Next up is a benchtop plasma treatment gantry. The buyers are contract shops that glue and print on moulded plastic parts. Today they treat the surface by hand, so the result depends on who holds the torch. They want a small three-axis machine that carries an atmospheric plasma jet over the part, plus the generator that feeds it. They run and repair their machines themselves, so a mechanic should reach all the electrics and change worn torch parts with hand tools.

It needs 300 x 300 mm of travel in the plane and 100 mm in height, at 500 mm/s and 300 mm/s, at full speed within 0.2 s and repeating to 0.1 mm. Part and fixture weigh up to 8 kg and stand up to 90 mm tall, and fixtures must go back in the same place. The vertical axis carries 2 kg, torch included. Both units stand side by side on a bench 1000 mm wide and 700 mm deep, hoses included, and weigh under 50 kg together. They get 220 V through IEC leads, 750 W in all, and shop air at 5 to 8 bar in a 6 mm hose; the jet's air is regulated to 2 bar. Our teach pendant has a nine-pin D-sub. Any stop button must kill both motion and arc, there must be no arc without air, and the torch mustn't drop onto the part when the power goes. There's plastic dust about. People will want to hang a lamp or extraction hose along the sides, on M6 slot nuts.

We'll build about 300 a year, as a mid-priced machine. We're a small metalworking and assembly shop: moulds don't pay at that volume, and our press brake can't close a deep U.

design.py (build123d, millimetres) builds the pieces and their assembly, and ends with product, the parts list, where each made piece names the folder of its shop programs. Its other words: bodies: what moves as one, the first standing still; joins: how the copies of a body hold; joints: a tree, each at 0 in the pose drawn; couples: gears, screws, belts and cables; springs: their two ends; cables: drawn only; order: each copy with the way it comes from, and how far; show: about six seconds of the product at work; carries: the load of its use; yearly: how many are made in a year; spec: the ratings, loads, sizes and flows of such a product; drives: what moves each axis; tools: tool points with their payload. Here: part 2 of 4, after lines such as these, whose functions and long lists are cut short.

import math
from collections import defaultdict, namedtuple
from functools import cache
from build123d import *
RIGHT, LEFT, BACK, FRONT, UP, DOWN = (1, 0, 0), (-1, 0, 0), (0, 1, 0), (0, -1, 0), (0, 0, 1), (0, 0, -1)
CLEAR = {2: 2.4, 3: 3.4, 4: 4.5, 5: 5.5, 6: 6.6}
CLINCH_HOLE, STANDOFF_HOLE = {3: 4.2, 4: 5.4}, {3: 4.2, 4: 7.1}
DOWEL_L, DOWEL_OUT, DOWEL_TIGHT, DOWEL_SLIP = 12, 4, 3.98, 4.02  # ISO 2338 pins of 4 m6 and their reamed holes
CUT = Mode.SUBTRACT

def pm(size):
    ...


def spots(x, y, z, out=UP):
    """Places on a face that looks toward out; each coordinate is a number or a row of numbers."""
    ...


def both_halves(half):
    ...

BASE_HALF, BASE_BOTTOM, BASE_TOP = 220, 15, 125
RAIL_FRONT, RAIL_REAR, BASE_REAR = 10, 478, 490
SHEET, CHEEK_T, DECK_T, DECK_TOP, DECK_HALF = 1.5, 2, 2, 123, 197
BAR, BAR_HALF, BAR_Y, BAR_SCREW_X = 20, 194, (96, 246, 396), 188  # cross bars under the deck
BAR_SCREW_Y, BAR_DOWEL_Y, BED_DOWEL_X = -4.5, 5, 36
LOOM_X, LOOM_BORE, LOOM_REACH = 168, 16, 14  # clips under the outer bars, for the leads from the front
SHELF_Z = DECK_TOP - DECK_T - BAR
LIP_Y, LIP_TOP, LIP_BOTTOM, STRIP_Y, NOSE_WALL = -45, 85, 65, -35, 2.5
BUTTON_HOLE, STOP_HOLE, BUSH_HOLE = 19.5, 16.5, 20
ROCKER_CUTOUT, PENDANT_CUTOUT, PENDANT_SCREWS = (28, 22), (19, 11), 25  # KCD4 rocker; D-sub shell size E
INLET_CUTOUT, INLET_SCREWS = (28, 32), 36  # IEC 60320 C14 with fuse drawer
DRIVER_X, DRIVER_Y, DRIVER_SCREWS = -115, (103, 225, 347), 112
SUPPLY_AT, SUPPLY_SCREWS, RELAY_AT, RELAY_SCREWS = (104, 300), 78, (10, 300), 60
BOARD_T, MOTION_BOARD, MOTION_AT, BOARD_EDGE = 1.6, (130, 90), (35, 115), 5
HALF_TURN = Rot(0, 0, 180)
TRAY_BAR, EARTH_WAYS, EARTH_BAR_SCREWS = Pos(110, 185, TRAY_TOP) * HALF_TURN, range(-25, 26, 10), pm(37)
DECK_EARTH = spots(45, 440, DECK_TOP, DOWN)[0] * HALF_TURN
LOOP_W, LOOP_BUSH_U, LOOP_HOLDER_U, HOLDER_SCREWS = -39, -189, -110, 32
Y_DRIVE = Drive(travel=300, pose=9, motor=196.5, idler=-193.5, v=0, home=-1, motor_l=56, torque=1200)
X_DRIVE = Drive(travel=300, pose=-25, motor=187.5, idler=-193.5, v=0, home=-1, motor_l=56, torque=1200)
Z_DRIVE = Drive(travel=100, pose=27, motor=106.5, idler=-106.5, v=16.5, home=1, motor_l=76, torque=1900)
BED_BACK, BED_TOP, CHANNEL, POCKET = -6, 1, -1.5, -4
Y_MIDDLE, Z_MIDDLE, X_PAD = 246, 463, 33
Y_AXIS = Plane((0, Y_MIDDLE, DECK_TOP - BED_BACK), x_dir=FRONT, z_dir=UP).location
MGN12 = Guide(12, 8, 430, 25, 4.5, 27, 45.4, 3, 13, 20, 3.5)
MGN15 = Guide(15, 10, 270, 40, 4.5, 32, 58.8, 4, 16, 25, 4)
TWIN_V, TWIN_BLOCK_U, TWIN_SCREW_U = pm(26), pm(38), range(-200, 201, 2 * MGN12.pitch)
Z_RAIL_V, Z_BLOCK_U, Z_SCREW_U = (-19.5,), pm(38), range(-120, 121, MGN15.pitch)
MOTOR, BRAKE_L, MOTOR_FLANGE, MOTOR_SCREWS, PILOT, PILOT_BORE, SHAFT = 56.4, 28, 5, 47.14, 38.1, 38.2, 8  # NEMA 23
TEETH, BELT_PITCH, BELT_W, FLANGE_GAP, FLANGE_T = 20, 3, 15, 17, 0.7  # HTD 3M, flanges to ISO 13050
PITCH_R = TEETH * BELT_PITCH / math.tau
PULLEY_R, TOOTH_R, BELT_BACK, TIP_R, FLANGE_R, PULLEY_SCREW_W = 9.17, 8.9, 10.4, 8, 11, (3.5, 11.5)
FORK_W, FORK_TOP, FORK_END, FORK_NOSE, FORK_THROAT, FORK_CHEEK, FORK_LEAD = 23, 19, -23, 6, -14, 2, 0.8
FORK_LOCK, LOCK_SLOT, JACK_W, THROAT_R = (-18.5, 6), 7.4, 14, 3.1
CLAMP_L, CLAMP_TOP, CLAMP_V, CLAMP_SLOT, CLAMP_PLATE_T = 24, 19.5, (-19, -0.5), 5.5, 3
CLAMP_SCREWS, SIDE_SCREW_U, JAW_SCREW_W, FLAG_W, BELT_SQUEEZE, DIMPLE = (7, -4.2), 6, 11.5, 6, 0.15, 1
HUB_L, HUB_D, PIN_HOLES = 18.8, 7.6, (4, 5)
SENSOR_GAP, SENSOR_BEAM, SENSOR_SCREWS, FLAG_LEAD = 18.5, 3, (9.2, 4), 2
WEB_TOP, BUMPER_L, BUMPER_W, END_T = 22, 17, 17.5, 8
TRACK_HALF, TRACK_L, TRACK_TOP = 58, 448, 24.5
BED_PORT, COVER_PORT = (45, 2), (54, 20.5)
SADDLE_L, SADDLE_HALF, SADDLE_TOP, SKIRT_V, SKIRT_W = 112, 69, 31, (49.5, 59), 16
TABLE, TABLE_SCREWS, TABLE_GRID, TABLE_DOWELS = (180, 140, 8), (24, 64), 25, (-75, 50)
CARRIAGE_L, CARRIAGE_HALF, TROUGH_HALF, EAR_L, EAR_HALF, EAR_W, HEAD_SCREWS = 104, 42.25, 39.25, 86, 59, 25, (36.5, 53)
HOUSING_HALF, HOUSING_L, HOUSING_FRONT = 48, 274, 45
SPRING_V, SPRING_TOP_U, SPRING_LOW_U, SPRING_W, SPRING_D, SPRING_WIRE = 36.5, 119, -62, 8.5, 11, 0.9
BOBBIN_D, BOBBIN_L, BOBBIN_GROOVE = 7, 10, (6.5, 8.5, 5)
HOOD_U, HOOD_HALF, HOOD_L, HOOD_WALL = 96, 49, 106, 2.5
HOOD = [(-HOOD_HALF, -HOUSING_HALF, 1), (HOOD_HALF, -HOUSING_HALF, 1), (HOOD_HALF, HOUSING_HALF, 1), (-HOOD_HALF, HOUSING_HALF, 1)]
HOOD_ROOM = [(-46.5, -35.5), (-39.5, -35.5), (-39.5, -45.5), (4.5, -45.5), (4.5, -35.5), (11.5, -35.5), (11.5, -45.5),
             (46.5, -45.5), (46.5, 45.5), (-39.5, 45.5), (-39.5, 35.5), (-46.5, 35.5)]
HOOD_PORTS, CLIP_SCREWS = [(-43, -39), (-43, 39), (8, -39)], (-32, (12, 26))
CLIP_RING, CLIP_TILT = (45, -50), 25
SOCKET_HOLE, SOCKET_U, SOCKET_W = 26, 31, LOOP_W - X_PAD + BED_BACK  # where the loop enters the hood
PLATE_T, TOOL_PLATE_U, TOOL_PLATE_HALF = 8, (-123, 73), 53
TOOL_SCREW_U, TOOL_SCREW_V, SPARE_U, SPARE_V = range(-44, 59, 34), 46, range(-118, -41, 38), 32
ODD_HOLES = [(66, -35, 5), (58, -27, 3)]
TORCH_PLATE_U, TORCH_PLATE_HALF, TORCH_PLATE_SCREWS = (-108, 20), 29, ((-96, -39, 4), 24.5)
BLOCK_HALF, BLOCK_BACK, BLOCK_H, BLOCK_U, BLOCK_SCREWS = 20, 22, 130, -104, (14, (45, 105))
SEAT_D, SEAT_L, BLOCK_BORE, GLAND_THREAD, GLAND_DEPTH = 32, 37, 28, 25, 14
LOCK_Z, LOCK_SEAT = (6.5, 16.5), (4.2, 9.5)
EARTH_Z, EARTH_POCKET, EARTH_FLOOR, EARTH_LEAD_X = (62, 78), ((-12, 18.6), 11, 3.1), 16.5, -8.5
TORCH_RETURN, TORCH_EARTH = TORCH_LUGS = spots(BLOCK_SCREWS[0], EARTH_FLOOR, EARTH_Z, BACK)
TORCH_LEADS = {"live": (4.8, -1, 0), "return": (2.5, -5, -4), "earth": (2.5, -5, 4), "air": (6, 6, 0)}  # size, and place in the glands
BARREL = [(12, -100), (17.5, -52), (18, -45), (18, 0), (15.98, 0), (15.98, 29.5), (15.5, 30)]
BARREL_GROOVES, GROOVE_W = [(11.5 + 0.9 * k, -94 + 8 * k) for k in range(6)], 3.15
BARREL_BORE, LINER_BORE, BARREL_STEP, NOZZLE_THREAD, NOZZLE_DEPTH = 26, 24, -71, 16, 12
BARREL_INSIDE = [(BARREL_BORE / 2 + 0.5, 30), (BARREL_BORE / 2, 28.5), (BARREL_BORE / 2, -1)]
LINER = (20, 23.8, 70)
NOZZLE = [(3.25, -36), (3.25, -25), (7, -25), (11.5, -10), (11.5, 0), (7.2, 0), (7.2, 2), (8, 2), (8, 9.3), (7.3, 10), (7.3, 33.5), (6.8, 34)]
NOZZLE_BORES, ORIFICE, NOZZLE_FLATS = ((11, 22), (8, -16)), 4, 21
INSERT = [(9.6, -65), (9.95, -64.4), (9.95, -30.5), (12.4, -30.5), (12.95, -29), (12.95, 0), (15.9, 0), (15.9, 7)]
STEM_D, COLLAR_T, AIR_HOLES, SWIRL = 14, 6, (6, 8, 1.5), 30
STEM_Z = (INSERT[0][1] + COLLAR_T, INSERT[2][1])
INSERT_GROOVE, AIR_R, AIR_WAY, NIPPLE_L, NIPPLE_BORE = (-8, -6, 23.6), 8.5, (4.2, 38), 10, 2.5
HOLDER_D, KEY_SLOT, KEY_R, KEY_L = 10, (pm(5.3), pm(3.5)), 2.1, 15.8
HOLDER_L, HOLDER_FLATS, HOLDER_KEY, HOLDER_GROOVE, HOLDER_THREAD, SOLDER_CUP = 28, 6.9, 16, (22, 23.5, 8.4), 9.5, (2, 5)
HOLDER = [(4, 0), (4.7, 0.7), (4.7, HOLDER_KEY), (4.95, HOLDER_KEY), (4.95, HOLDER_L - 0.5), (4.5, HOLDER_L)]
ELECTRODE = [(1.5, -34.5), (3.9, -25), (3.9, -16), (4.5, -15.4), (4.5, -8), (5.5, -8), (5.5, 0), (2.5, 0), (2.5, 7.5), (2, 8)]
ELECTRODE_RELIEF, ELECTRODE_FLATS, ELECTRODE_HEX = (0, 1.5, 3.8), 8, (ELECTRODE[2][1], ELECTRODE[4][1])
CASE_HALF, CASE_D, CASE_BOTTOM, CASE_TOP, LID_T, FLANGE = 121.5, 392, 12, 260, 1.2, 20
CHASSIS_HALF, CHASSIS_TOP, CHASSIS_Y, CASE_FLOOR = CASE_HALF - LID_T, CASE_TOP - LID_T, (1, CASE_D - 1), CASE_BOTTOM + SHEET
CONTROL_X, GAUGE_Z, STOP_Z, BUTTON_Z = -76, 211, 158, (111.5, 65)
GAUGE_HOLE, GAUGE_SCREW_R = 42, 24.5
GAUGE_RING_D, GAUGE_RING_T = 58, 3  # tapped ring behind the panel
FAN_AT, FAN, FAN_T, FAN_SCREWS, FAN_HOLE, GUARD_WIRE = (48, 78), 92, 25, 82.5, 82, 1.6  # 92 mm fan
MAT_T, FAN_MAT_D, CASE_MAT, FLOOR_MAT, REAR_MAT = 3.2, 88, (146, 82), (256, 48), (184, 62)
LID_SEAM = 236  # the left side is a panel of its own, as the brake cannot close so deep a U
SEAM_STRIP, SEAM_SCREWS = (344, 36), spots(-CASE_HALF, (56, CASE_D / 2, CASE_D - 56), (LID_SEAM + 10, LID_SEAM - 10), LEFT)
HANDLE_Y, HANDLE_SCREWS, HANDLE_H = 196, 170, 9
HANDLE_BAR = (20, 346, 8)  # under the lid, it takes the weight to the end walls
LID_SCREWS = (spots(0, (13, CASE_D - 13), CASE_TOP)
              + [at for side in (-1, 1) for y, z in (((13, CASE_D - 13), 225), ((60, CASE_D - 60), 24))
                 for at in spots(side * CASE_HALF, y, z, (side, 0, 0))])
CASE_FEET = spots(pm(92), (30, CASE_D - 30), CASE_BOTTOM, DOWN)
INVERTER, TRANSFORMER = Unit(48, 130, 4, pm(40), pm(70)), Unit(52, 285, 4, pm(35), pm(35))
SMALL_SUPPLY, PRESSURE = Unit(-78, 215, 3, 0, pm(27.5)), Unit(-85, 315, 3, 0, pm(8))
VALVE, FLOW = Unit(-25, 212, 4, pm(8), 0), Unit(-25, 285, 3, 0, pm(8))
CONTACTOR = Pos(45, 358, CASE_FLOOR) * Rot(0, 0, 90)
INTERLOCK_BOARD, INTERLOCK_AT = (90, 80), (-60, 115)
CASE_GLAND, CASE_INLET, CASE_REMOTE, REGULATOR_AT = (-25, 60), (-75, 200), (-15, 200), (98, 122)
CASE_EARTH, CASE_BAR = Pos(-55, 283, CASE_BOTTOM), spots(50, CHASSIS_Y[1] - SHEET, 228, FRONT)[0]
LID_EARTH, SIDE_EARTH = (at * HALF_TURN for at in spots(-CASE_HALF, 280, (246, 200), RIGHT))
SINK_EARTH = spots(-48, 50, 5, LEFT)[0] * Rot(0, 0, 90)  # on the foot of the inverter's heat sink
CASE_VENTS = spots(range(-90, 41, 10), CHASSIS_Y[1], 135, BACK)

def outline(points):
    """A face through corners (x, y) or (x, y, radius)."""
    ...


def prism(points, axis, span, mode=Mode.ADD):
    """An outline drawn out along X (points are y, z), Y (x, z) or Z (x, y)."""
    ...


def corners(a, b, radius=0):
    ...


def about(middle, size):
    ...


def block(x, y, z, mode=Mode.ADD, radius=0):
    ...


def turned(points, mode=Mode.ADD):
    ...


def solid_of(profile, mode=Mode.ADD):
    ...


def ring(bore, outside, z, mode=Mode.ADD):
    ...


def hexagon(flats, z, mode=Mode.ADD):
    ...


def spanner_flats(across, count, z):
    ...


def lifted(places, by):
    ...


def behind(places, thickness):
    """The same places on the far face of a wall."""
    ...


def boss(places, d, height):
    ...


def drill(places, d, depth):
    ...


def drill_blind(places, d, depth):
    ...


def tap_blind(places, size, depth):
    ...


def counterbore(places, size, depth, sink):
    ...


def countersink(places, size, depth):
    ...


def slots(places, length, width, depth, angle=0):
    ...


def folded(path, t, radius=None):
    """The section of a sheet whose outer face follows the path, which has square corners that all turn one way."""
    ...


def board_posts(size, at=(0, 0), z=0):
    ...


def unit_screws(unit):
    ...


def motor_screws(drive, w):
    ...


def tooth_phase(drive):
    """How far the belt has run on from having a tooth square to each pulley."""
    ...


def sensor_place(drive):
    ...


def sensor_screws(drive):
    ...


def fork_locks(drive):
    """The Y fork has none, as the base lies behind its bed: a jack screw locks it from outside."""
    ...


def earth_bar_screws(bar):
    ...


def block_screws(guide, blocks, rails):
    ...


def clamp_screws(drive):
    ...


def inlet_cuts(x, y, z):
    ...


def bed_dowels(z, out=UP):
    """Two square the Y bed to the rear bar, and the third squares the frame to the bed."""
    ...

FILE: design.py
def make_hood():
    with BuildPart() as part:
        prism(HOOD, "Z", (-HOOD_L, 0))
        prism(HOOD_ROOM, "Z", (-HOOD_L, 0), CUT)
        ports = [Pos(*at) for at in HOOD_PORTS]
        tap_blind(ports + behind(ports, HOOD_L), 3, 7.5)
        drill(spots(SOCKET_U, -HOUSING_HALF, SOCKET_W - BED_BACK, FRONT), SOCKET_HOLE, HOOD_WALL)
    return part.part


def make_hood_lid():
    with BuildPart() as part:
        prism(HOOD, "Z", (0, SHEET))
        drill([Pos(*at, SHEET) for at in HOOD_PORTS], CLEAR[3], SHEET)
        drill(spots(*CLIP_SCREWS, SHEET), CLINCH_HOLE[3], SHEET)
        slots(spots(range(-10, 31, 10), 12, SHEET), 44, 4, SHEET, 90)  # vents
    return part.part


def torch_plate_screws(w):
    return spots(TORCH_PLATE_SCREWS[0], pm(TORCH_PLATE_SCREWS[1]), w)


def make_tool_plate():
    with BuildPart() as part:
        block(TOOL_PLATE_U, pm(TOOL_PLATE_HALF), (0, PLATE_T), radius=1)
        counterbore(spots(TOOL_SCREW_U, pm(TOOL_SCREW_V), PLATE_T), 4, PLATE_T, 4.5)
        drill(spots(SPARE_U, pm(SPARE_V), PLATE_T), 4, PLATE_T)
        for u, v, size in ODD_HOLES:
            drill(spots(u, v, PLATE_T), size, PLATE_T)
        drill(torch_plate_screws(PLATE_T), 3, PLATE_T)
    return part.part


def block_fixings(w):
    return spots([BLOCK_U + z for z in BLOCK_SCREWS[1]], pm(BLOCK_SCREWS[0]), w, DOWN)


def make_torch_plate():
    with BuildPart() as part:
        block(TORCH_PLATE_U, pm(TORCH_PLATE_HALF), (0, PLATE_T), radius=1)
        counterbore(torch_plate_screws(PLATE_T), 3, PLATE_T, 3)
        countersink(block_fixings(0), 4, PLATE_T)
    return part.part


# Made pieces: torch
def barrel_locks(y, origin=0):
    return spots(0, y, [z - origin for z in LOCK_Z], BACK)


def make_torch_block():
    with BuildPart() as part:
        block(pm(BLOCK_HALF), (-BLOCK_HALF, BLOCK_BACK), (0, BLOCK_H))
        drill(spots(0, 0, 0, DOWN), SEAT_D, SEAT_L)
        drill(spots(0, 0, 0, DOWN), BLOCK_BORE, BLOCK_H - GLAND_DEPTH)
        drill(spots(0, 0, BLOCK_H), GLAND_THREAD, GLAND_DEPTH)  # M25 x 1.5 conduit thread
        countersink(barrel_locks(BLOCK_BACK), 4, 7)
        tap_blind(spots(pm(BLOCK_SCREWS[0]), BLOCK_BACK, BLOCK_SCREWS[1], BACK), 4, 9.2)
        # Pocket, screw and lead hole for the arc's return and for the protective earth, under the torch plate
        xs, height, radius = EARTH_POCKET
        for z in EARTH_Z:
            prism(corners(xs, about(z, height), radius), "Y", (EARTH_FLOOR, BLOCK_BACK), CUT)
        tap_blind(TORCH_LUGS, 4, 6)
        drill(spots(EARTH_LEAD_X, EARTH_FLOOR, EARTH_Z, BACK), CLEAR[4], EARTH_FLOOR)
    return part.part


def make_barrel():
    bottom, top = BARREL[0][1], BARREL[-1][1]
    with BuildPart() as part:
        solid_of(BARREL)
        for r, z in BARREL_GROOVES:
            ring(2 * r, 40, (z, z + GROOVE_W), CUT)
        solid_of(BARREL_INSIDE, CUT)
        drill(spots(0, 0, top), LINER_BORE, top - BARREL_STEP)
        drill(barrel_locks(SEAT_D / 2), 4, 4)
        drill(spots(0, 0, top), NOZZLE_THREAD - 1, top - bottom)
        drill(spots(0, 0, bottom, DOWN), NOZZLE_THREAD, NOZZLE_DEPTH)
    return part.part


def make_nozzle():
    top = NOZZLE[-1][1]
    with BuildPart() as part:
        solid_of(NOZZLE)
        for d, z in NOZZLE_BORES:
            turned([(0, top), (d / 2, top), (d / 2, z), (0, z - d / 2 / math.tan(math.radians(59)))], CUT)
        drill(spots(0, 0, 0), ORIFICE, -NOZZLE[0][1])
        spanner_flats(NOZZLE_FLATS, 2, (-14, 0))
    return part.part


def make_torch_insert():
    (count, radius, d), bottom, top = AIR_HOLES, INSERT[0][1], INSERT[-1][1]
    with BuildPart() as part:
        solid_of(INSERT)
        ring(STEM_D, 30, STEM_Z, CUT)
        ring(INSERT_GROOVE[2], 30, INSERT_GROOVE[:2], CUT)
        drill(spots(0, 0, top), HOLDER_D, top - bottom - KEY_L)
        solid_of([(HOLDER_D / 2, top - 0.5), (HOLDER_D / 2 + 0.3, top)], CUT)
        block(*KEY_SLOT, (bottom, bottom + KEY_L), CUT, KEY_R)
        drill(spots(AIR_R, 0, top), *AIR_WAY)
        drill(spots(AIR_R, 0, top), 5, NIPPLE_L + 2)
        drill_blind(barrel_locks(BARREL_BORE / 2, BARREL[-1][1]), LOCK_SEAT[0], BARREL_BORE / 2 - LOCK_SEAT[1])
        slants = [Rot(0, 0, 360 / count * k) * Pos(radius, 0, bottom + COLLAR_T / 2) * Rot(SWIRL, 0, 0) for k in range(count)]
        drill(lifted(slants, COLLAR_T), d, 2 * COLLAR_T)
    return part.part


def make_electrode_holder():
    with BuildPart() as part:
        solid_of(HOLDER)
        ring(HOLDER_GROOVE[2], 12, HOLDER_GROOVE[:2], CUT)
        spanner_flats(HOLDER_FLATS, 2, (0, HOLDER_KEY))
        tap_blind(spots(0, 0, 0, DOWN), 5, HOLDER_THREAD)
        drill(spots(0, 0, HOLDER_L), *SOLDER_CUP)  # the live lead is silver-soldered in
    return part.part


def make_electrode():
    with BuildPart() as part:
        solid_of(ELECTRODE)
        ring(ELECTRODE_RELIEF[2], 10, ELECTRODE_RELIEF[:2], CUT)
        spanner_flats(ELECTRODE_FLATS, 6, ELECTRODE_HEX)
    return part.part


# Made pieces: generator and boards
def case_front(x, z):
    return spots(x, CHASSIS_Y[0], z, FRONT)


def case_rear(x, z):
    return spots(x, CHASSIS_Y[1], z, BACK)


def gauge_screws(z):
    return [Rot(0, 0, 120 * k) * Pos(0, GAUGE_SCREW_R, z) for k in range(3)]


def fan_screws():
    return case_front(about(FAN_AT[0], FAN_SCREWS), about(FAN_AT[1], FAN_SCREWS))


def regulator_screws():
    return case_rear(REGULATOR_AT[0], about(REGULATOR_AT[1], 28))


def contactor_screws():
    return [CONTACTOR * at for at in spots(0, pm(RELAY_SCREWS / 2), 0)]


def handle_screws(z):
    return spots(0, about(HANDLE_Y, HANDLE_SCREWS), z)


def make_generator_chassis():
    (front, rear), flat = CHASSIS_Y, CHASSIS_HALF - 2 * SHEET
    with BuildPart() as part:
        prism(folded([(front + FLANGE, CHASSIS_TOP), (front, CHASSIS_TOP), (front, CASE_BOTTOM), (rear, CASE_BOTTOM),
                      (rear, CHASSIS_TOP), (rear - FLANGE, CHASSIS_TOP)], SHEET), "X", pm(flat))
        # Flanges for the lid, on both walls and on the floor
        for face, tip, axis, span in ((front, front + FLANGE, "Z", (CASE_BOTTOM + 5, CHASSIS_TOP - 5)),
                                      (rear, rear - FLANGE, "Z", (CASE_BOTTOM + 5, CHASSIS_TOP - 5)),
                                      (CASE_BOTTOM, CASE_BOTTOM + FLANGE, "Y", (front + 24, rear - 24))):
            prism(folded([(-CHASSIS_HALF, tip), (-CHASSIS_HALF, face), (CHASSIS_HALF, face), (CHASSIS_HALF, tip)], SHEET), axis, span)
        drill(lifted(LID_SCREWS, -LID_T) + CASE_FEET, CLINCH_HOLE[4], SHEET)
        # Front
        gauge, = case_front(CONTROL_X, GAUGE_Z)
        drill([gauge], GAUGE_HOLE, SHEET)
        drill([gauge * at for at in gauge_screws(0)], CLEAR[3], SHEET)
        drill(case_front(CONTROL_X, STOP_Z), STOP_HOLE, SHEET)
        drill(case_front(CONTROL_X, BUTTON_Z), BUTTON_HOLE, SHEET)
        for x in range(-35, 36, 10):  # a grille within the fan's circle: its ribs keep the filter mat out of the rotor
            slots(case_front(FAN_AT[0] + x, FAN_AT[1]), 2 * math.sqrt((FAN_HOLE / 2 - 4) ** 2 - x * x) + 8, 8, SHEET, 90)
        drill(fan_screws(), CLEAR[4], SHEET)
        # Rear and floor
        inlet_cuts(CASE_INLET[0], rear, CASE_INLET[1])
        drill(case_rear(*CASE_GLAND), GLAND_THREAD + 0.5, SHEET)
        drill(case_rear(*CASE_REMOTE), STOP_HOLE, SHEET)
        drill(case_rear(*REGULATOR_AT), 14, SHEET)
        drill(regulator_screws(), CLEAR[4], SHEET)
        slots(CASE_VENTS, 70, 4, SHEET, 90)
        for unit in (INVERTER, TRANSFORMER, SMALL_SUPPLY, VALVE, PRESSURE, FLOW):
            drill(unit_screws(unit), CLEAR[unit.screw], SHEET)
        drill(board_posts(INTERLOCK_BOARD, INTERLOCK_AT, CASE_FLOOR), STANDOFF_HOLE[3], SHEET)
        drill(lifted([CASE_EARTH], SHEET), 4, SHEET)
        drill(earth_bar_screws(CASE_BAR), CLEAR[4], SHEET)
        drill(contactor_screws(), CLINCH_HOLE[4], SHEET)
    return part.part


def make_generator_lid():
    with BuildPart() as part:
        prism(folded([(-CASE_HALF, LID_SEAM), (-CASE_HALF, CASE_TOP), (CASE_HALF, CASE_TOP), (CASE_HALF, CASE_BOTTOM)],
                     LID_T, SHEET), "Y", (0, CASE_D))
        drill(LID_SCREWS + SEAM_SCREWS, CLEAR[4], LID_T)
        drill(handle_screws(CASE_TOP), CLEAR[4], LID_T)
        drill(lifted([LID_EARTH], LID_T), 4, LID_T)
    return part.part


def make_generator_side():
    with BuildPart() as part:
        block((-CASE_HALF, -CHASSIS_HALF), (0, CASE_D), (CASE_BOTTOM, LID_SEAM - 0.6))
        drill(LID_SCREWS + SEAM_SCREWS, CLEAR[4], LID_T)
        drill(lifted([SIDE_EARTH], LID_T), 4, LID_T)
    return part.part


def make_seam_strip():
    """It lies behind the seam, and is screwed to the lid and to the side."""
    x = (-CHASSIS_HALF, SHEET - CHASSIS_HALF)
    with BuildPart() as part:
        prism(corners(about(CASE_D / 2, SEAM_STRIP[0]), about(LID_SEAM, SEAM_STRIP[1]), 2), "X", x)
        prism(corners(about(LID_EARTH.position.Y + 10, 36), (LID_SEAM + 4, CASE_TOP), 2), "X", x, CUT)  # room for the lid's earth lug
        drill(lifted(SEAM_SCREWS, -LID_T), CLINCH_HOLE[4], SHEET)
    return part.part


def make_gauge_ring():
    with BuildPart() as part:
        ring(GAUGE_HOLE, GAUGE_RING_D, (0, GAUGE_RING_T))
        drill(gauge_screws(GAUGE_RING_T), 3, GAUGE_RING_T)
    return part.part


def make_handle_bar():
    with BuildPart() as part:
        Box(*HANDLE_BAR)
        drill(spots(0, pm(HANDLE_SCREWS / 2), HANDLE_BAR[2] / 2), 4, HANDLE_BAR[2])
    return part.part


def bare_board(size):
    with BuildPart() as part:
        block(pm(size[0] / 2), pm(size[1] / 2), (0, BOARD_T))
        drill(board_posts(size, z=BOARD_T), 3.2, BOARD_T)
    return part.part


def make_motion_board():
    return bare_board(MOTION_BOARD)


def make_interlock_board():
    return bare_board(INTERLOCK_BOARD)


# Standard parts
def shank(d, length):
    return [(0, -length), (0.38 * d, -length), (d / 2, 0.12 * d - length)]


@cache
def make_cap_screw(d, length):
    head, key = {2: (3.8, 1.5), 3: (5.5, 2.5), 4: (7, 3), 5: (8.5, 4), 6: (10, 5)}[d]
    with BuildPart() as part:
        turned(shank(d, length) + [(d / 2, 0), (head / 2, 0), (head / 2, 0.9 * d), (0.45 * head, d), (0, d)])
        hexagon(key, (0.45 * d, d), CUT)
    return part.part


@cache
def make_button_screw(d, length):
    with BuildPart() as part:
        turned(shank(d, length) + [(d / 2, 0), (0.95 * d, 0), (0.95 * d, 0.08 * d), (0.78 * d, 0.4 * d, 0.6 * d), (0.4 * d, 0.55 * d),
                                   (0, 0.55 * d)])
        hexagon({3: 2, 4: 2.5}[d], (0.2 * d, d), CUT)
    return part.part


@cache
def make_sunk_screw(d, length):
    with BuildPart() as part:
        turned(shank(d, length) + [(d / 2, -0.62 * d), (1.12 * d, 0), (0, 0)])
        hexagon({3: 2, 4: 2.5, 5: 3}[d], (-0.44 * d, 0), CUT)
    return part.part


@cache
def make_set_screw(d, length):
    with BuildPart() as part:
        turned(shank(d, length) + [(d / 2, 0), (0, 0)])
        hexagon(d / 2, (-min(0.39 * length, 2.5), 0), CUT)
    return part.part


def nut(d, flats, height):
    with BuildPart() as part:
        hexagon(flats, (0, height))
        drill(spots(0, 0, height), d, height)
    return part.part


def sleeve(bore, outside, z):
    with BuildPart() as part:
        ring(bore, outside, z)
    return part.part


@cache
def make_nut_m4():
    return nut(4, 7, 3.2)


@cache
def make_nylon_nut_m3():
    return nut(3, 5.5, 4)


@cache
def make_nylon_nut_m4():
    return nut(4, 7, 5)


@cache
def make_washer_m3():
    return sleeve(3.2, 7, (0, 0.5))


@cache
def make_panel_nut_m16():
    return nut(16, 19, 3)


@cache
def make_panel_nut_m19():
    return nut(19, 22, 3)


def make_lock_nut_m25():
    return nut(25, 30, 4)


def clinch_nut(d, outside, height):
    with BuildPart() as part:
        ring(d, outside, (0, height))
        ring(d, CLINCH_HOLE[d], (-0.9, 0))
    return part.part


@cache
def make_clinch_nut_m3():
    return clinch_nut(3, 6.3, 1.5)


@cache
def make_clinch_nut_m4():
    return clinch_nut(4, 7.9, 2)


@cache
def make_board_standoff():
    return sleeve(3, STANDOFF_HOLE[3], (0, 8))


@cache
def make_tray_standoff():
    return sleeve(4, STANDOFF_HOLE[4], (0, 8))


@cache
def make_tray_catch():
    with BuildPart() as part:
        solid_of([(STANDOFF_HOLE[4] / 2, 0), (STANDOFF_HOLE[4] / 2, 8), (2, 8), (2, 9.7), (3.2, 9.7), (4, 10.5), (4, 11.2)])
    return part.part


@cache
def make_earth_bar():
    with BuildPart() as part:
        block(pm(43), pm(5), (0, 10))
        boss(spots(EARTH_WAYS, 0, 10), 7, 3)  # terminal screws
        drill(spots(EARTH_WAYS, 5, 5, BACK), 4.5, 10)
        drill(spots(EARTH_BAR_SCREWS, 0, 10), 4, 10)
    return part.part

@cache
def make_loom_clip():
    with BuildPart() as part:
        block((-5, LOOM_REACH), pm(6), (0, SHEET))
        eye = spots(LOOM_REACH, -6, LOOM_BORE / 2 + SHEET, BACK)
        boss(eye, LOOM_BORE + 2.6, 12)
        drill(lifted(eye, 12), LOOM_BORE, 12)
        drill(spots(0, 0, SHEET), CLEAR[4], SHEET)
    return part.part


@cache
def make_earth_stud():
    return sleeve(0, 4, (0, 12))


@cache
def make_toothed_washer():
    return sleeve(4.3, 8, (0, 0.5))


@cache
def make_earth_lug():
    with BuildPart() as part:
        block((-14, 4), pm(4), (0, 0.8), radius=3)
        boss(spots(-8, 0, 2.6, LEFT), 4.6, 8)
        drill(spots(0, 0, 0.8), 4.3, 0.8)
    return part.part


@cache
def make_dowel():
    with BuildPart() as part:
        solid_of([(1.8, 0), (2, 0.6), (2, DOWEL_L - 0.6), (1.8, DOWEL_L)])
    return part.part


def o_ring(bore, cord):
    with BuildPart() as part:
        Torus((bore + cord) / 2, cord / 2)
    return part.part


def make_insert_seal():
    return o_ring(23, 1.5)


def make_holder_seal():
    return o_ring(8, 1)


def make_ceramic_liner():
    return sleeve(*LINER[:2], (0, LINER[2]))


def make_air_nipple():
    with BuildPart() as part:
        solid_of([(2.5, -NIPPLE_L), (2.5, 0), (3.5, 0), (3.5, 3), (2, 3), (2, 7), (2.4, 7), (1.8, 11)])
        hexagon(7.2, (0, 3))
        drill(spots(0, 0, 11), NIPPLE_BORE, 11 + NIPPLE_L)
    return part.part


def stud_buffer(d, height, thread, length):
    with BuildPart() as part:
        solid_of([(thread / 2, -length), (thread / 2, 0), (d / 2, 0), (0.44 * d, height, 0.08 * d), (0.2 * d, height)])
    return part.part


@cache
def make_robot_foot():
    return stud_buffer(28, BASE_BOTTOM, 6, 10)


@cache
def make_generator_foot():
    return stud_buffer(24, CASE_BOTTOM, 4, 6)


@cache
def make_bumper():
    return stud_buffer(8, BUMPER_L, 3, 4)


@cache
def make_cable_bush():
    seat = BUSH_HOLE / 2 + 0.2
    with BuildPart() as part:
        turned([(8.5, -11), (seat - 0.6, -11), (seat + 0.5, -9.2), (seat, -9.2), (seat, 0), (12, 0), (12, 1.5), (8.5, 1.5, 1)])
    return part.part


# Bought units: guides and drives
def rail_section(guide, play=0.0):
    half, top = guide.width / 2 + play, guide.height
    return both_halves([(half, 0), (half, top - 3.6), (half - 1, top - 2.6), (half, top - 1.6), (half, top + play)])


def guide_rail(guide, screws):
    with BuildPart() as part:
        prism(rail_section(guide), "X", pm(guide.length / 2))
        counterbore(spots(range(screws[0], screws[-1] + 1, guide.pitch), 0, guide.height), 3, guide.height, guide.sink)
    return part.part


def guide_block(guide):
    with BuildPart() as part:
        block(pm(guide.block_l / 2 - 6.5), pm(guide.block_w / 2), (guide.under, guide.top))
        block(pm(guide.block_l / 2), pm(guide.block_w / 2 - 0.4), (guide.under, guide.top - 0.5))  # end caps and wipers
        prism(rail_section(guide, 0.03), "X", pm(guide.block_l / 2), CUT)
        drill(spots(pm(guide.screws / 2), pm(guide.screws / 2), guide.top), 3, guide.tapped)
    return part.part


@cache
def make_guide_rail_12():
    return guide_rail(MGN12, TWIN_SCREW_U)


@cache
def make_guide_block_12():
    return guide_block(MGN12)


def make_guide_rail_15():
    return guide_rail(MGN15, Z_SCREW_U)


@cache
def make_guide_block_15():
    return guide_block(MGN15)


def stepper(length, brake):
    holes = (pm(MOTOR_SCREWS / 2), pm(MOTOR_SCREWS / 2))
    with BuildPart() as part:
        block(pm(MOTOR / 2), pm(MOTOR / 2), (-length, 0), radius=4)
        for x in (-1, 1):
            for y in (-1, 1):
                block((19 * x, 35 * x), (19 * y, 35 * y), (-length, -MOTOR_FLANGE), CUT, 4.5)
        boss(spots(0, 0, 0), PILOT, 1.6)
        block((-MOTOR / 2 - 6, -20), pm(8), (-length + 2, -length + 12))  # keyed socket
        if brake:
            boss(spots(0, 0, -length, DOWN), 52, BRAKE_L)
        drill(spots(*holes, 0), CLEAR[4], MOTOR_FLANGE)
        drill(spots(0, 0, 1.6), SHAFT + 0.1, 52)
    return part.part


@cache
def make_motor():
    return stepper(X_DRIVE.motor_l, False)


def make_brake_motor():
    return stepper(Z_DRIVE.motor_l, True)


@cache
def make_motor_shaft():
    with BuildPart() as part:
        solid_of([(SHAFT / 2, -50), (SHAFT / 2, 23.5), (SHAFT / 2 - 0.5, 24)])
        block((SHAFT / 2 - 0.5, SHAFT), pm(SHAFT), (4, 24), CUT)
    return part.part


def make_brake_motor_shaft():
    return make_motor_shaft()


def pulley_screws(radius):
    """Sunk below the teeth, on the shaft's flat."""
    return spots(radius, 0, PULLEY_SCREW_W, RIGHT)


def toothed_wheel(bore):
    low, high = about(BELT_W / 2, FLANGE_GAP)
    ring(bore, 2 * PULLEY_R, (low, high))
    drill([Rot(0, 0, 360 / TEETH * k) * Pos(TOOTH_R, 0, high) for k in range(TEETH)], 2, FLANGE_GAP)
    for w, out in ((low, -FLANGE_T), (high, FLANGE_T)):
        turned([(bore / 2, w), (9.5, w), (FLANGE_R, w + 0.4 * out), (FLANGE_R, w + out), (bore / 2, w + out)])


@cache
def make_pulley():
    with BuildPart() as part:
        toothed_wheel(SHAFT)
        drill(pulley_screws(FLANGE_R), 4, FLANGE_R - 3)
    return part.part


@cache
def make_idler():
    with BuildPart() as part:
        toothed_wheel(HUB_D + 0.1)
    return part.part


@cache
def make_idler_hub():
    return sleeve(PIN_HOLES[1], HUB_D, about(BELT_W / 2, HUB_L))


def belt(drive):
    # An endless belt: the clamp grips eight of its teeth, and takes none of its pretension. It is drawn standing still
    span = drive.motor - drive.idler
    teeth = []
    for k in range(round(span / BELT_PITCH) + TEETH // 2):
        run = tooth_phase(drive) + BELT_PITCH * k
        turn = max(run - span, 0) / PITCH_R
        x, y = min(run, span) + TOOTH_R * math.sin(turn), -TOOTH_R * math.cos(turn)
        teeth += [(x, y), (span - x, -y)]
    with BuildPart() as part:
        with BuildSketch():
            with Locations((span / 2, 0)):
                SlotCenterToCenter(span, 2 * BELT_BACK)
                SlotCenterToCenter(span, 2 * PULLEY_R, mode=CUT)
            with Locations(*teeth):
                Circle(TOOTH_R - TIP_R)
        extrude(amount=BELT_W)
    return part.part


def make_x_belt():
    return belt(X_DRIVE)


def make_y_belt():
    return belt(Y_DRIVE)


def make_z_belt():
    return belt(Z_DRIVE)


@cache
def make_home_sensor():
    with BuildPart() as part:
        block((0, 12), pm(6.7), (0, 2))
        block((0, 2 * SENSOR_BEAM), pm(6.7), (0, 12))
        block((0, 2 * SENSOR_BEAM), pm(3), (3, 12), CUT)
        drill(spots(SENSOR_SCREWS[0], pm(SENSOR_SCREWS[1]), 2), CLEAR[2], 2)
    return part.part


# Bought units: electrics
@cache
def make_stepper_driver():
    with BuildPart() as part:
        block(pm(38), pm(59), (0, 3))
        block(pm(38), pm(52), (3, 34))
        for x in range(-32, 9, 8):
            block(about(x, 3), pm(40), (32, 34), CUT)
        block((38, 48), (-48, -18), (12, 26))  # signal plug
        block((38, 48), (10, 48), (12, 26))  # supply and motor plugs
        drill(spots(0, pm(DRIVER_SCREWS / 2), 3), CLEAR[3], 3)
    return part.part


def supply(width, length, height, screws):
    """A closed switching supply with its terminal strip toward -y."""
    with BuildPart() as part:
        block(pm(width / 2), pm(length / 2), (0, height))
        block(pm(width / 2 - 2), (-length / 2, 14 - length / 2), (16, height), CUT)
        for y in range(24 - round(length / 2), round(length / 2) - 6, 10):
            block(pm(width / 2 - 8), about(y, 3), (height - 1, height), CUT)
        drill(spots(0, screws, 0, DOWN), 3, 5.5)
    return part.part


def make_robot_supply():
    return supply(97, 159, 30, pm(SUPPLY_SCREWS / 2))


def make_generator_supply():
    return supply(51, 78, 28, SMALL_SUPPLY.ys)


def make_stop_relay():
    with BuildPart() as part:
        block(pm(12), pm(34), (0, 2), radius=3)
        block(pm(17), pm(25), (0, 40), radius=1)
        for y in (-18, 0, 18):
            for x in pm(8):
                block(about(x, 6.3), about(y, 0.8), (40, 47))
        drill(spots(0, pm(RELAY_SCREWS / 2), 2), CLEAR[4], 2)
    return part.part


@cache
def make_mains_inlet():
    with BuildPart() as part:
        block(pm(22), pm(17.5), (0, 3), radius=4)
        block(pm(INLET_CUTOUT[0] / 2 - 0.3), pm(INLET_CUTOUT[1] / 2 - 0.3), (-38, 0), radius=2)
        prism(both_halves([(12.2, -3), (12.2, 8), (7, 13.3)]), "Z", (-13, 3), CUT)
        for x, y in ((-7, 3), (7, 3), (0, 7)):
            block(about(x, 2), about(y, 4), (-13, -1))
        block(pm(11), (-14, -6), (3, 4), radius=1)  # fuse drawer
        drill(spots(pm(INLET_SCREWS / 2), 0, 3), CLEAR[3], 3)
    return part.part


def make_rocker_housing():
    half = ROCKER_CUTOUT[0] / 2
    with BuildPart() as part:
        block(pm(15.5), pm(12.5), (0, 2), radius=1)
        block(pm(half - 0.1), pm(ROCKER_CUTOUT[1] / 2 - 0.1), (-20, 0), radius=1.6)
        for side in (-1, 1):  # snap arms
            prism([(side * (half - 0.5), -NOSE_WALL), (side * (half + 0.5), -NOSE_WALL), (side * (half - 0.5), -10)], "Y", pm(4))
            block((side * (half - 2.2), side * (half - 1.2)), pm(5), (-16, -1), CUT)
        block(pm(11), pm(8.5), (-3, 2), CUT)
    return part.part


def make_rocker():
    with BuildPart() as part:
        prism([(-10.8, -3), (10.8, -3), (10.8, 2.5), (0, 3.2, 20), (-10.8, 6.5)], "Y", pm(8.3))
    return part.part


def make_pendant_socket():
    with BuildPart() as part:
        block(pm(15.4), pm(6.25), (-NOSE_WALL - 4, -NOSE_WALL), radius=1)
        block(pm(9), pm(5), (-14, -NOSE_WALL), radius=1)
        prism(both_halves([(7, -3.9, 2), (8.5, 3.9, 2)]), "Z", (-NOSE_WALL, 3.5))
        for count, y in ((5, 1.42), (4, -1.42)):
            drill(spots([2.77 * (k - (count - 1) / 2) for k in range(count)], y, 3.5), 1.1, 5)
        drill(spots(pm(PENDANT_SCREWS / 2), 0, -NOSE_WALL), 3, 4)
    return part.part


@cache
def make_jack_screw():
    with BuildPart() as part:
        hexagon(4.75, (0, 3.5))
        ring(0, 3, (-6.5, 0))
        drill(spots(0, 0, 3.5), 2.6, 3)
    return part.part


@cache
def make_metal_button():
    with BuildPart() as part:
        solid_of([(8, -30), (8, -16), (9.5, -16), (9.5, 0), (11, 0), (11, 0.8), (9.5, 2), (7.6, 2), (7.6, 1), (7, 1), (7, 2.4, 0.5),
                  (2, 2.6)])
    return part.part


def make_power_button():
    return make_metal_button()


def stop_button(head, collar, top):
    with BuildPart() as part:
        solid_of([(7.5, -34), (7.5, -14), (8, -14), (8, 0), (collar / 2, 0), (collar / 2, 6, 1), (7, 6), (7, top - 10),
                  (head / 2, top - 10), (head / 2, top - 2, 3), (3, top)])
    return part.part


def make_robot_stop_button():
    return stop_button(30, 22, 21)


def make_generator_stop_button():
    return stop_button(22, 27, 18)


@cache
def make_remote_connector():
    with BuildPart() as part:
        solid_of([(6, -12), (6, -8), (8, -8), (8, 0), (9.5, 0), (9.5, 2), (8, 2), (8, 4), (9.2, 4), (9.2, 12), (7.5, 12), (7.5, 28),
                  (5, 34)])
    return part.part


@cache
def make_torch_gland():
    thread, flats, conduit, height = GLAND_THREAD, 33, 27, 31
    with BuildPart() as part:
        solid_of([(thread / 2, -9), (thread / 2, 0), (flats / 2 - 2, 0), (flats / 2 - 2, 9), (flats / 2, 9), (flats / 2, height, 2),
                  (conduit / 2 - 1, height)])
        hexagon(flats, (0, 6))
        hexagon(flats + 0.2, (12, height - 5))
        drill(spots(0, 0, height), conduit, height - 12)
        drill(spots(0, 0, 0, UP), thread - 4, 9)
        for d, x, y in TORCH_LEADS.values():  # its insert grips each lead
            drill(spots(x, y, 12), d, 12)
        drill([Rot(0, 0, 30 * k) * Pos(flats / 2 + 0.5, 0, height) for k in range(12)], 4, 5)  # flutes round the cap
    return part.part


def make_loop_socket():
    """It holds the loop's moving end inside the hood."""
    seat = SOCKET_HOLE / 2 + 0.2
    with BuildPart() as part:
        turned([(8.5, -16), (seat - 0.8, -16), (seat, -14), (seat + 0.6, -HOOD_WALL - 0.2), (seat, -HOOD_WALL - 0.2), (seat, 0),
                (15.5, 0), (15.5, 2), (10.6, 2, 1), (10.6, -14), (8.5, -14)])
    return part.part


def make_loop_holder():
    """It grips the end of the loop's conduit on the beam; the wires run on through its tail."""
    with BuildPart() as part:
        block(pm(13), pm(20), (0, 3), radius=2)
        prism(corners(pm(13), (0, 24), 1.4), "X", pm(13))
        block((-38, -13), pm(13), (0, 13))
        block((-38, -13), pm(9), (2, 13), CUT)
        drill(spots(13, 0, 12, RIGHT), 21.2, 20)
        drill(spots(13, 0, 12, RIGHT), 17, 26)
        drill(spots(0, pm(HOLDER_SCREWS / 2), 3), CLEAR[3], 3)
    return part.part


def clip_ring():
    return Pos(0, *CLIP_RING) * Rot(0, 90 + CLIP_TILT, 0)


def make_conduit_clip():
    """A stand-off clip with a swivel ring; its origin is on the hood's lid, level with its two screws."""
    v, w = CLIP_RING
    with BuildPart() as part:
        block(pm(6), (6, v + 3), (-3, 0))
        block(pm(6), about(v, 6), (w + 16, 0))
        boss([clip_ring() * Pos(0, 0, -3)], 32, 6)
        block((-9, -3), about(v, 6), (w + 11, w + 20))
        drill([clip_ring() * Pos(0, 0, 20)], 26, 40)
        drill(spots(0, CLIP_SCREWS[1], 0), CLEAR[3], 3)
    return part.part


# Bought units: generator
def make_gauge_case():
    with BuildPart() as part:
        solid_of([(6, -42), (6, -24), (20.5, -24), (20.5, 0), (28, 0), (28, 2), (19.5, 2), (19.5, 5.5), (18, 5.5), (18, 2.5), (0.6, 2.5),
                  (0.6, 5)])
        drill(gauge_screws(2), CLEAR[3], 2)
    return part.part


def make_gauge_bezel():
    with BuildPart() as part:
        turned([(19.5, 2), (21, 2), (21, 7.3, 1.5), (17.5, 7.3), (17.5, 6.5), (19.5, 6.5)])
    return part.part


def make_gauge_dial():
    with BuildPart() as part:
        ring(2, 35.8, (2.5, 3.5))
        with BuildSketch(Plane.XY.offset(3.5)):
            with PolarLocations(15, 21, -45, 270, endpoint=True):
                Rectangle(3, 0.5)
        extrude(amount=-0.3, mode=CUT)
    return part.part


def make_gauge_needle():
    with BuildPart() as part:
        ring(0, 4, (4, 5))
        prism([(-10.2, -9.8), (-9.8, -10.2), (5.5, 4), (4, 5.5)], "Z", (4.3, 4.8))
        drill(spots(0, 0, 5), 1.2, 1)
    return part.part


def make_gauge_glass():
    return sleeve(0, 38.9, (5.5, 6.5))


def make_fan():
    with BuildPart() as part:
        block(pm(FAN / 2), pm(FAN / 2), (0, FAN_T), radius=5)
        drill(spots(0, 0, FAN_T), FAN - 4, FAN_T)
        block(pm(FAN / 2), pm(2), (FAN_T - 3, FAN_T))
        block(pm(2), pm(FAN / 2), (FAN_T - 3, FAN_T))
        ring(0, 34, (2, FAN_T))
        with Locations(*[Rot(0, 0, 360 / 7 * k) * Pos(28, 0, 11) * Rot(42, 0, 0) for k in range(7)]):
            Box(28, 21, 1.2)
        drill(spots(pm(FAN_SCREWS / 2), pm(FAN_SCREWS / 2), FAN_T), CLEAR[4], FAN_T)
    return part.part


def make_fan_filter():
    return sleeve(0, FAN_MAT_D, (0, MAT_T))


def filter_mat(length, width):
    with BuildPart() as part:
        block(pm(length / 2), pm(width / 2), (0, MAT_T), radius=2)
    return part.part


def make_case_filter():
    return filter_mat(*CASE_MAT)


def make_floor_filter():
    return filter_mat(*FLOOR_MAT)


def make_rear_filter():
    return filter_mat(*REAR_MAT)


def make_fan_guard():
    eye, wire = FAN_SCREWS / math.sqrt(2), GUARD_WIRE
    leg = [(5, MAT_T), (44, MAT_T), (49, 0), (eye - 3, 0), (eye - 3, wire), (49.5, wire), (44.5, MAT_T + wire), (5, MAT_T + wire)]
    with BuildPart() as part:
        for turn in range(45, 360, 90):
            extrude(Rot(0, 0, turn) * (Plane.XZ * outline(leg)), wire / 2, both=True)
        with Locations((0, 0, 5.2)):
            for radius in range(6, 42, 7):
                Torus(radius, wire / 2)
        eyes = spots(pm(FAN_SCREWS / 2), pm(FAN_SCREWS / 2), 0)
        boss(eyes, 8, wire)
        drill(lifted(eyes, wire), CLEAR[4], wire)
    return part.part


@cache
def make_handle_end():
    with BuildPart() as part:
        prism([(-12, 0), (14, 0), (14, HANDLE_H), (-12, HANDLE_H, 6)], "X", pm(12))
        drill(spots(0, 0, HANDLE_H), CLEAR[4], HANDLE_H)
    return part.part


def make_handle_strap():
    end = HANDLE_SCREWS / 2 - 14
    with BuildPart() as part:
        prism(corners(pm(10.5), (1, 8), 2), "Y", pm(end))
        for x in range(-6, 7, 3):  # ribs along the grip
            block(about(x, 1), pm(end), (7.4, 8), CUT)
    return part.part


def unit_holes(unit):
    drill(spots(unit.xs, unit.ys, 0, DOWN), unit.screw, 2 * unit.screw)


def make_inverter_heat_sink():
    with BuildPart() as part:
        block(pm(48), pm(85), (0, 60))
        for x in range(-30, 31, 6):
            block(about(x, 4.4), pm(85), (0, 54), CUT)
        for side in (-1, 1):
            block((36 * side, 48 * side), pm(85), (10, 54), CUT)
        unit_holes(INVERTER)
        drill([SINK_EARTH], 4, 8)
    return part.part


def make_inverter():
    with BuildPart() as part:
        for y in (-50, -15, 20, 55):  # bridge transistors and rectifier
            block(pm(30), about(y, 20), (60, 66))
        block(pm(48), pm(85), (66, 68))
        boss(spots(pm(20), -55, 68), 30, 42)
        block((5, 40), (-20, 25), (68, 100), radius=3)
        block((-25, -5), (-15, 30), (68, 90), radius=1)
        block((-46, -34), (-30, 30), (68, 82))  # mains and enable terminals
        block(pm(15), (70, 82), (68, 82))  # output terminals
    return part.part


def make_transformer():
    with BuildPart() as part:
        block(pm(45), pm(45), (0, 95), radius=6)
        boss(spots(-20, 20, 95), 18, 25)  # high-voltage tower
        block(pm(15), (-40, -28), (95, 105))
        unit_holes(TRANSFORMER)
    return part.part


def make_air_valve():
    with BuildPart() as part:
        block(pm(13), pm(17), (0, 28))
        block(pm(11), pm(14), (28, 60), radius=3)
        boss(spots(0, 17, 18, BACK) + spots(0, -17, 18, FRONT), 12, 14)
        unit_holes(VALVE)
    return part.part


def make_pressure_switch():
    with BuildPart() as part:
        block(pm(12), pm(14), (0, 46))
        boss(spots(0, 0, 46), 22, 30)
        boss(spots(0, 14, (18, 36), BACK) + spots(0, -14, 36, FRONT), 12, 12)
        unit_holes(PRESSURE)
    return part.part


def make_flow_switch():
    with BuildPart() as part:
        block(pm(10), pm(18), (0, 36), radius=2)
        boss(spots(0, 9, 36), 12, 16)  # needle valve
        boss(spots(0, 18, 18, BACK) + spots(0, -18, 18, FRONT), 12, 10)
        unit_holes(FLOW)
    return part.part


def make_air_regulator():
    """On the rear panel: x to the right, y away from the panel."""
    with BuildPart() as part:
        block(pm(10), (0, 6), pm(20))
        block((-10, 30), (2, 40), pm(20), radius=3)
        boss(spots(12, 20, 20), 35, 42)  # knob
        boss(spots(8, 20, -20, DOWN), 30, 58)  # filter bowl
        boss(spots(8, 20, -78, DOWN), 10, 12)
        boss(spots(30, 20, -10, RIGHT), 15, 8)  # inlet, 6 mm push-in
        drill(spots(38, 20, -10, RIGHT), 6, 14)
        boss(spots(0, 0, 0, FRONT), 12, 16)
        drill(spots(0, 0, pm(14), FRONT), 4, 8)
    return part.part


def make_workpiece():
    # A customer's moulded shell, in rows of x, front edge, rear edge and height
    rows = [(-78, -44, 36, 10), (-48, -44, 66, 27), (-18, -42, 86, 42), (20, -42, 82, 41), (55, -36, 56, 34), (72, -26, 24, 22)]

    def arch(x, front, rear, high):
        with BuildSketch(Plane.YZ.offset(x)) as sketch:
            with BuildLine():
                ThreePointArc((front, 0), ((front + rear) / 2, high), (rear, 0))
                Line((rear, 0), (rear - 4, 0))
                ThreePointArc((rear - 4, 0), ((front + rear) / 2, high - 2.5), (front + 4, 0))
                Line((front + 4, 0), (front, 0))
            make_face()
        return sketch.sketch

    with BuildPart() as part:
        loft([arch(*row) for row in rows])
        prism([(-82, -36), (-66, -36), (-48, -26, 1), (-66, -14), (-82, -14)], "Z", (0, 50), CUT)
        prism([(10, -50), (14, -42), (40, -27, 10), (62, -21, 3), (62, -50)], "Z", (0, 50), CUT)
    return part.part


# Where each copy stands, which body carries it, and the order in which they go together
PLACES, BODIES, JOINS, JOINTS, COUPLES, DRIVES = defaultdict(list), defaultdict(list, frame=[]), [], [], [], []


def point(frame, *at):
    return [round(v, 3) for v in (frame * Pos(*at)).position]


def way(frame, local=UP):
    return [round(v, 5) for v in (frame * Pos(*local)).position - frame.position]


def copy(piece, place, body="frame"):
    PLACES[piece].append(place)
    BODIES[body].append(last(piece))
    return last(piece)


def last(piece, back=0):
    return f"{piece}-{len(PLACES[piece]) - back}"


def put(copies, source=UP, travel=60):
    return [{"put": copies if isinstance(copies, list) else [copies], "from": list(source), "travel": travel}]


def fit(piece, frame, places, body="frame", travel=40, pressed_into=None, side=UP):
    """Copies that each come in along their own axis."""
    rows = defaultdict(list)
    for at in places:
        rows[tuple(way(frame * at, side))].append(copy(piece, frame * at, body))
        if pressed_into:
            JOINS.append([last(piece), pressed_into, "press"])
    return [step for source, copies in rows.items() for step in put(copies, source, travel)]


def group(name, steps, source, travel):
    """Built aside, then brought in as one."""
    return [{"group": name, "steps": steps}, *put("@" + name, source, travel)]


def dowels(frame, places, into, body="frame", out=DOWEL_OUT):
    return fit("Dowel", frame, lifted(places, out - DOWEL_L), body, pressed_into=into)


def guides(frame, drive, size, guide, rails, blocks, screws, fixed, moving):
    """The rails are screwed down, then the blocks run on from their ends."""
    steps = fit(f"Guide rail {size}", frame, spots(0, rails, 0), fixed, 60)
    steps += fit({12: "Cap screw M3x8", 15: "Cap screw M3x10"}[size], frame, spots(screws, rails, guide.height - guide.sink), fixed, 60)
    for u in blocks:
        steps += put([copy(f"Guide block {size}", frame * Pos(drive.pose + u, v), moving) for v in rails],
                     way(frame, RIGHT if u > 0 else LEFT), guide.length)
    return steps


def drive_set(axis, frame, drive, fixed, moving, speed):
    """Motor, idler, sensor, belt and clamp of one axis, with its joints. All its screws take threadlocker."""
    motor, belt_piece = "Brake motor" if axis == "Z" else "Motor", f"{axis} belt"
    rotor, roller, out, back = f"{axis} rotor", f"{axis} idler", way(frame), way(frame, DOWN)
    at, turn = frame * Pos(drive.motor, drive.v), Rot(0, 0, math.degrees(tooth_phase(drive) / PITCH_R))
    # The pulley is set on the bench, on a 2.7 feeler laid on the motor's pilot; the belt then has 1 to spare at each flange
    pair = [copy(motor, at * Pos(0, 0, BED_BACK), fixed), copy(motor + " shaft", at * turn * Pos(0, 0, BED_BACK), rotor)]
    steps = group(f"{axis} motor", put(pair, out) + put(copy("Pulley", at * turn, rotor), out)
                  + fit("Set screw M4x4", at * turn, pulley_screws(SHAFT / 2 + 3.5), rotor), back, 110)
    steps += fit("Cap screw M4x10", frame, motor_screws(drive, BED_BACK - MOTOR_FLANGE), fixed, 120)

    # The idler goes into the fork inside the belt's loop, and then takes its pin
    at = frame * Pos(drive.idler, drive.v)
    steps += group(f"{axis} tensioner", put([copy("Idler", at * turn, roller), copy("Idler hub", at, fixed)], out)
                   + put(copy("Idler fork", at, fixed), way(frame, LEFT)), out, 70)
    steps += fit("Cap screw M3x8", frame, fork_locks(drive), fixed, 90)
    steps += fit("Home sensor", frame, [sensor_place(drive)], fixed, 60)
    steps += fit("Cap screw M2x6", frame, lifted(sensor_screws(drive), 2), fixed, 60)
    steps += [{"put": [copy(belt_piece, at, fixed)], "in_place": "threaded"}]
    steps += fit("Idler pin", at, spots(0, 0, POCKET), fixed, pressed_into=last("Idler fork"))

    at = frame * Pos(drive.pose, drive.v)
    flag = at * Pos(0, 0, FLAG_W) * Rot(90, 0, 90 - 90 * drive.home)
    steps += group(f"{axis} clamp", put(copy("Belt clamp", at, moving), out) + put(copy("Home flag", flag, moving), way(frame, BACK))
                   + fit("Button screw M3x5", at, spots(pm(SIDE_SCREW_U), 0.5, FLAG_W, BACK), moving), out, 60)
    jaw = BELT_SQUEEZE - BELT_BACK
    steps += put(copy("Clamp plate", at * Pos(0, jaw, BELT_W / 2) * Rot(90, 0, 0), moving), way(frame, LEFT), CLAMP_L + 2)
    steps += fit("Set screw M3x6", at, spots(pm(SIDE_SCREW_U), jaw - CLAMP_PLATE_T + DIMPLE - 6, JAW_SCREW_W, FRONT), moving, 8)

    JOINTS.append({"name": axis, "type": "slide", "on": fixed, "moves": moving, "at": point(at, 0, 0, BELT_W / 2),
                   "axis": way(frame, RIGHT), "range": [-drive.travel / 2 - drive.pose, drive.travel / 2 - drive.pose]})
    JOINTS.extend({"name": body, "type": "hinge", "on": fixed, "moves": body, "at": point(frame, u, drive.v, BELT_W / 2), "axis": out}
                  for body, u in ((rotor, drive.motor), (roller, drive.idler)))
    COUPLES.append({"follows": rotor, "drive": axis, "ratio": 360 / (TEETH * BELT_PITCH),
                    "between": [last("Pulley"), last("Belt clamp")], "belt": last(belt_piece)})
    COUPLES.append({"follows": roller, "drive": rotor, "between": [last("Idler"), last("Pulley")], "belt": last(belt_piece)})
    # Running torque is half of holding torque. Full load at 3 m/s2 asks 39 N of Y's 62, 35 of X's 62, and 60 of Z's 99
    DRIVES.append({"joint": axis, "by": pair, "rated": int(drive.torque / 2 / PITCH_R), "peak": int(drive.torque / PITCH_R),
                   "speed": speed, "brake": axis == "Z"})
    return steps


def carriage(piece, frame, drive, guide, blocks, rails, body):
    at = frame * Pos(drive.pose, 0)
    screw, sink = ("Cap screw M3x8", 4) if guide is MGN12 else ("Cap screw M3x6", 3)
    steps = put(copy(piece, at, body), way(frame))
    if guide is MGN15:
        post = spots(SPRING_LOW_U, SPRING_V, MGN15.top, DOWN)
        steps = group("Z saddle", steps + fit("Spring post", at, post, body) + fit("Cap screw M3x16", at, lifted(post, BOBBIN_L), body),
                      way(frame), 60)
    elif drive is X_DRIVE:
        steps = group("X carriage", steps + dowels(at, spots(0, pm(HEAD_SCREWS[1]), X_PAD), last(piece), body), way(frame), 60)
    steps += fit(screw, at, lifted(block_screws(guide, blocks, rails), -sink), body)
    return steps + fit("Sunk screw M3x8", at, clamp_screws(drive), body)


def end_face(frame, u):
    """The end of a bed, seen from outside: x across, y along w."""
    side = math.copysign(1, u)
    return frame * Plane((u, 0, 0), x_dir=(0, side, 0), z_dir=(side, 0, 0)).location


def panel_part(piece, lock_nut, frame, places, wall, body="frame"):
    return fit(piece, frame, places, body, 45) + fit(lock_nut, frame, behind(places, wall), body, 35)


def earth_lugs(frame, places, fastener="Button screw M4x6", body="frame"):
    """On spots that are masked for coating."""
    return [step for piece, height in (("Earth lug", 0), ("Toothed washer", 0.8), (fastener, 1.3))
            for step in fit(piece, frame, lifted(places, height), body)]


def earth_studs(frame, places, sheet, t=SHEET):
    return fit("Earth stud", frame, places, pressed_into=sheet, side=DOWN) + earth_lugs(frame, lifted(places, t), "Nut M4")


def earth_bar(frame, bar):
    """Its screws bite through toothed washers into the sheet that carries the inlet's stud."""
    screws = earth_bar_screws(bar)
    return fit("Earth bar", frame, [bar]) + fit("Toothed washer", frame, screws) + fit("Button screw M4x8", frame, lifted(screws, 0.5))


def supply_screws(frame, places):
    """The washers keep the screws to the 3 that may enter a supply's case."""
    return fit("Washer M3", frame, places) + fit("Button screw M3x5", frame, lifted(places, 0.5))


def mains_inlet(frame, x, y, z):
    steps = fit("Mains inlet", frame, [at * Rot(0, 0, 180) for at in spots(x, y, z, BACK)], travel=60)
    screws = spots(about(x, INLET_SCREWS), y, z, BACK)
    return steps + fit("Button screw M3x10", frame, lifted(screws, 3)) + fit("Nylon nut M3", frame, behind(screws, SHEET))


def vent_filter(piece, frame, places, panel):
    """It sticks on from outside by its rim, and peels off again."""
    steps = fit(piece, frame, places)
    JOINS.append([last(piece), panel, "glue"])
    return steps


def base_frame():
    steps = put(copy("Left side rail", Pos(-BASE_HALF, 0))) + put(copy("Cross bar", Pos(0, BAR_Y[1], SHELF_Z)))
    steps += put(copy("Right side rail", Pos(BASE_HALF, 0)), RIGHT)
    for name, y in zip(("front bar", "rear bar"), BAR_Y[::2]):
        bar = put(copy("Cross bar", Pos(0, y, SHELF_Z)))
        bar += dowels(Pos(), spots(pm(BAR_SCREW_X), y + BAR_DOWEL_Y, SHELF_Z, DOWN), last("Cross bar"))
        left, right = spots(pm(LOOM_X - LOOM_REACH), y, SHELF_Z, DOWN)
        bar += fit("Loom clip", Pos(), [left * HALF_TURN, right]) + fit("Button screw M4x8", Pos(), lifted([left, right], SHEET))
        steps += group(name, bar, UP, 60)
    steps += fit("Cap screw M5x16", Pos(), spots(pm(BAR_SCREW_X), [y + BAR_SCREW_Y for y in BAR_Y], SHELF_Z - 5, DOWN))
    deck = put(copy("Deck", Pos(0, 0, DECK_TOP - DECK_T))) + earth_studs(Pos(), [DECK_EARTH], "Deck-1", DECK_T)
    return steps + group("deck", deck, BACK, BASE_REAR)


def y_stage():
    steps = put(copy("Y bed", Y_AXIS)) + dowels(Pos(), bed_dowels(DECK_TOP, DOWN), "Y bed-1", out=DECK_T + DOWEL_OUT)
    steps += drive_set("Y", Y_AXIS, Y_DRIVE, "frame", "table", 500)
    steps += guides(Y_AXIS, Y_DRIVE, 12, MGN12, TWIN_V, TWIN_BLOCK_U, TWIN_SCREW_U, "frame", "table")
    steps += carriage("Y saddle", Y_AXIS, Y_DRIVE, MGN12, TWIN_BLOCK_U, TWIN_V, "table")
    for u, piece in zip(pm(TRACK_L / 2), ("Y rear plate", "Y end plate")):
        end = end_face(Y_AXIS, u)
        steps += group(piece, put(copy(piece, end)) + fit("Bumper", end, spots(TWIN_V, BUMPER_W, 0, DOWN)), way(end), 40)
        steps += fit("Button screw M4x16", end, spots(pm(BED_PORT[0]), BED_PORT[1], END_T))
        if u < 0:  # from behind the robot, one screw draws the belt tight and the other locks the fork
            steps += fit("Button screw M4x25", end, spots(0, BELT_W / 2, END_T))
            steps += fit("Set screw M4x16", Y_AXIS, spots(Y_DRIVE.idler + FORK_END - 16, 0, JACK_W, LEFT))
            steps += put(copy("Y cover", Y_AXIS))
        steps += fit("Button screw M3x14", end, spots(pm(COVER_PORT[0]), COVER_PORT[1], END_T))
    top = Y_AXIS * Pos(Y_DRIVE.pose, 0, SADDLE_TOP) * HALF_TURN
    steps += put(copy("Table", top, "table"))
    steps += fit("Cap screw M5x12", top, spots(pm(TABLE_SCREWS[0]), pm(TABLE_SCREWS[1]), TABLE[2] - 5), "table")
    return group("Y stage", steps, UP, 90) + fit("Cap screw M5x30", Pos(), spots(pm(BED_PORT[0]), BAR_Y, SHELF_Z, DOWN))
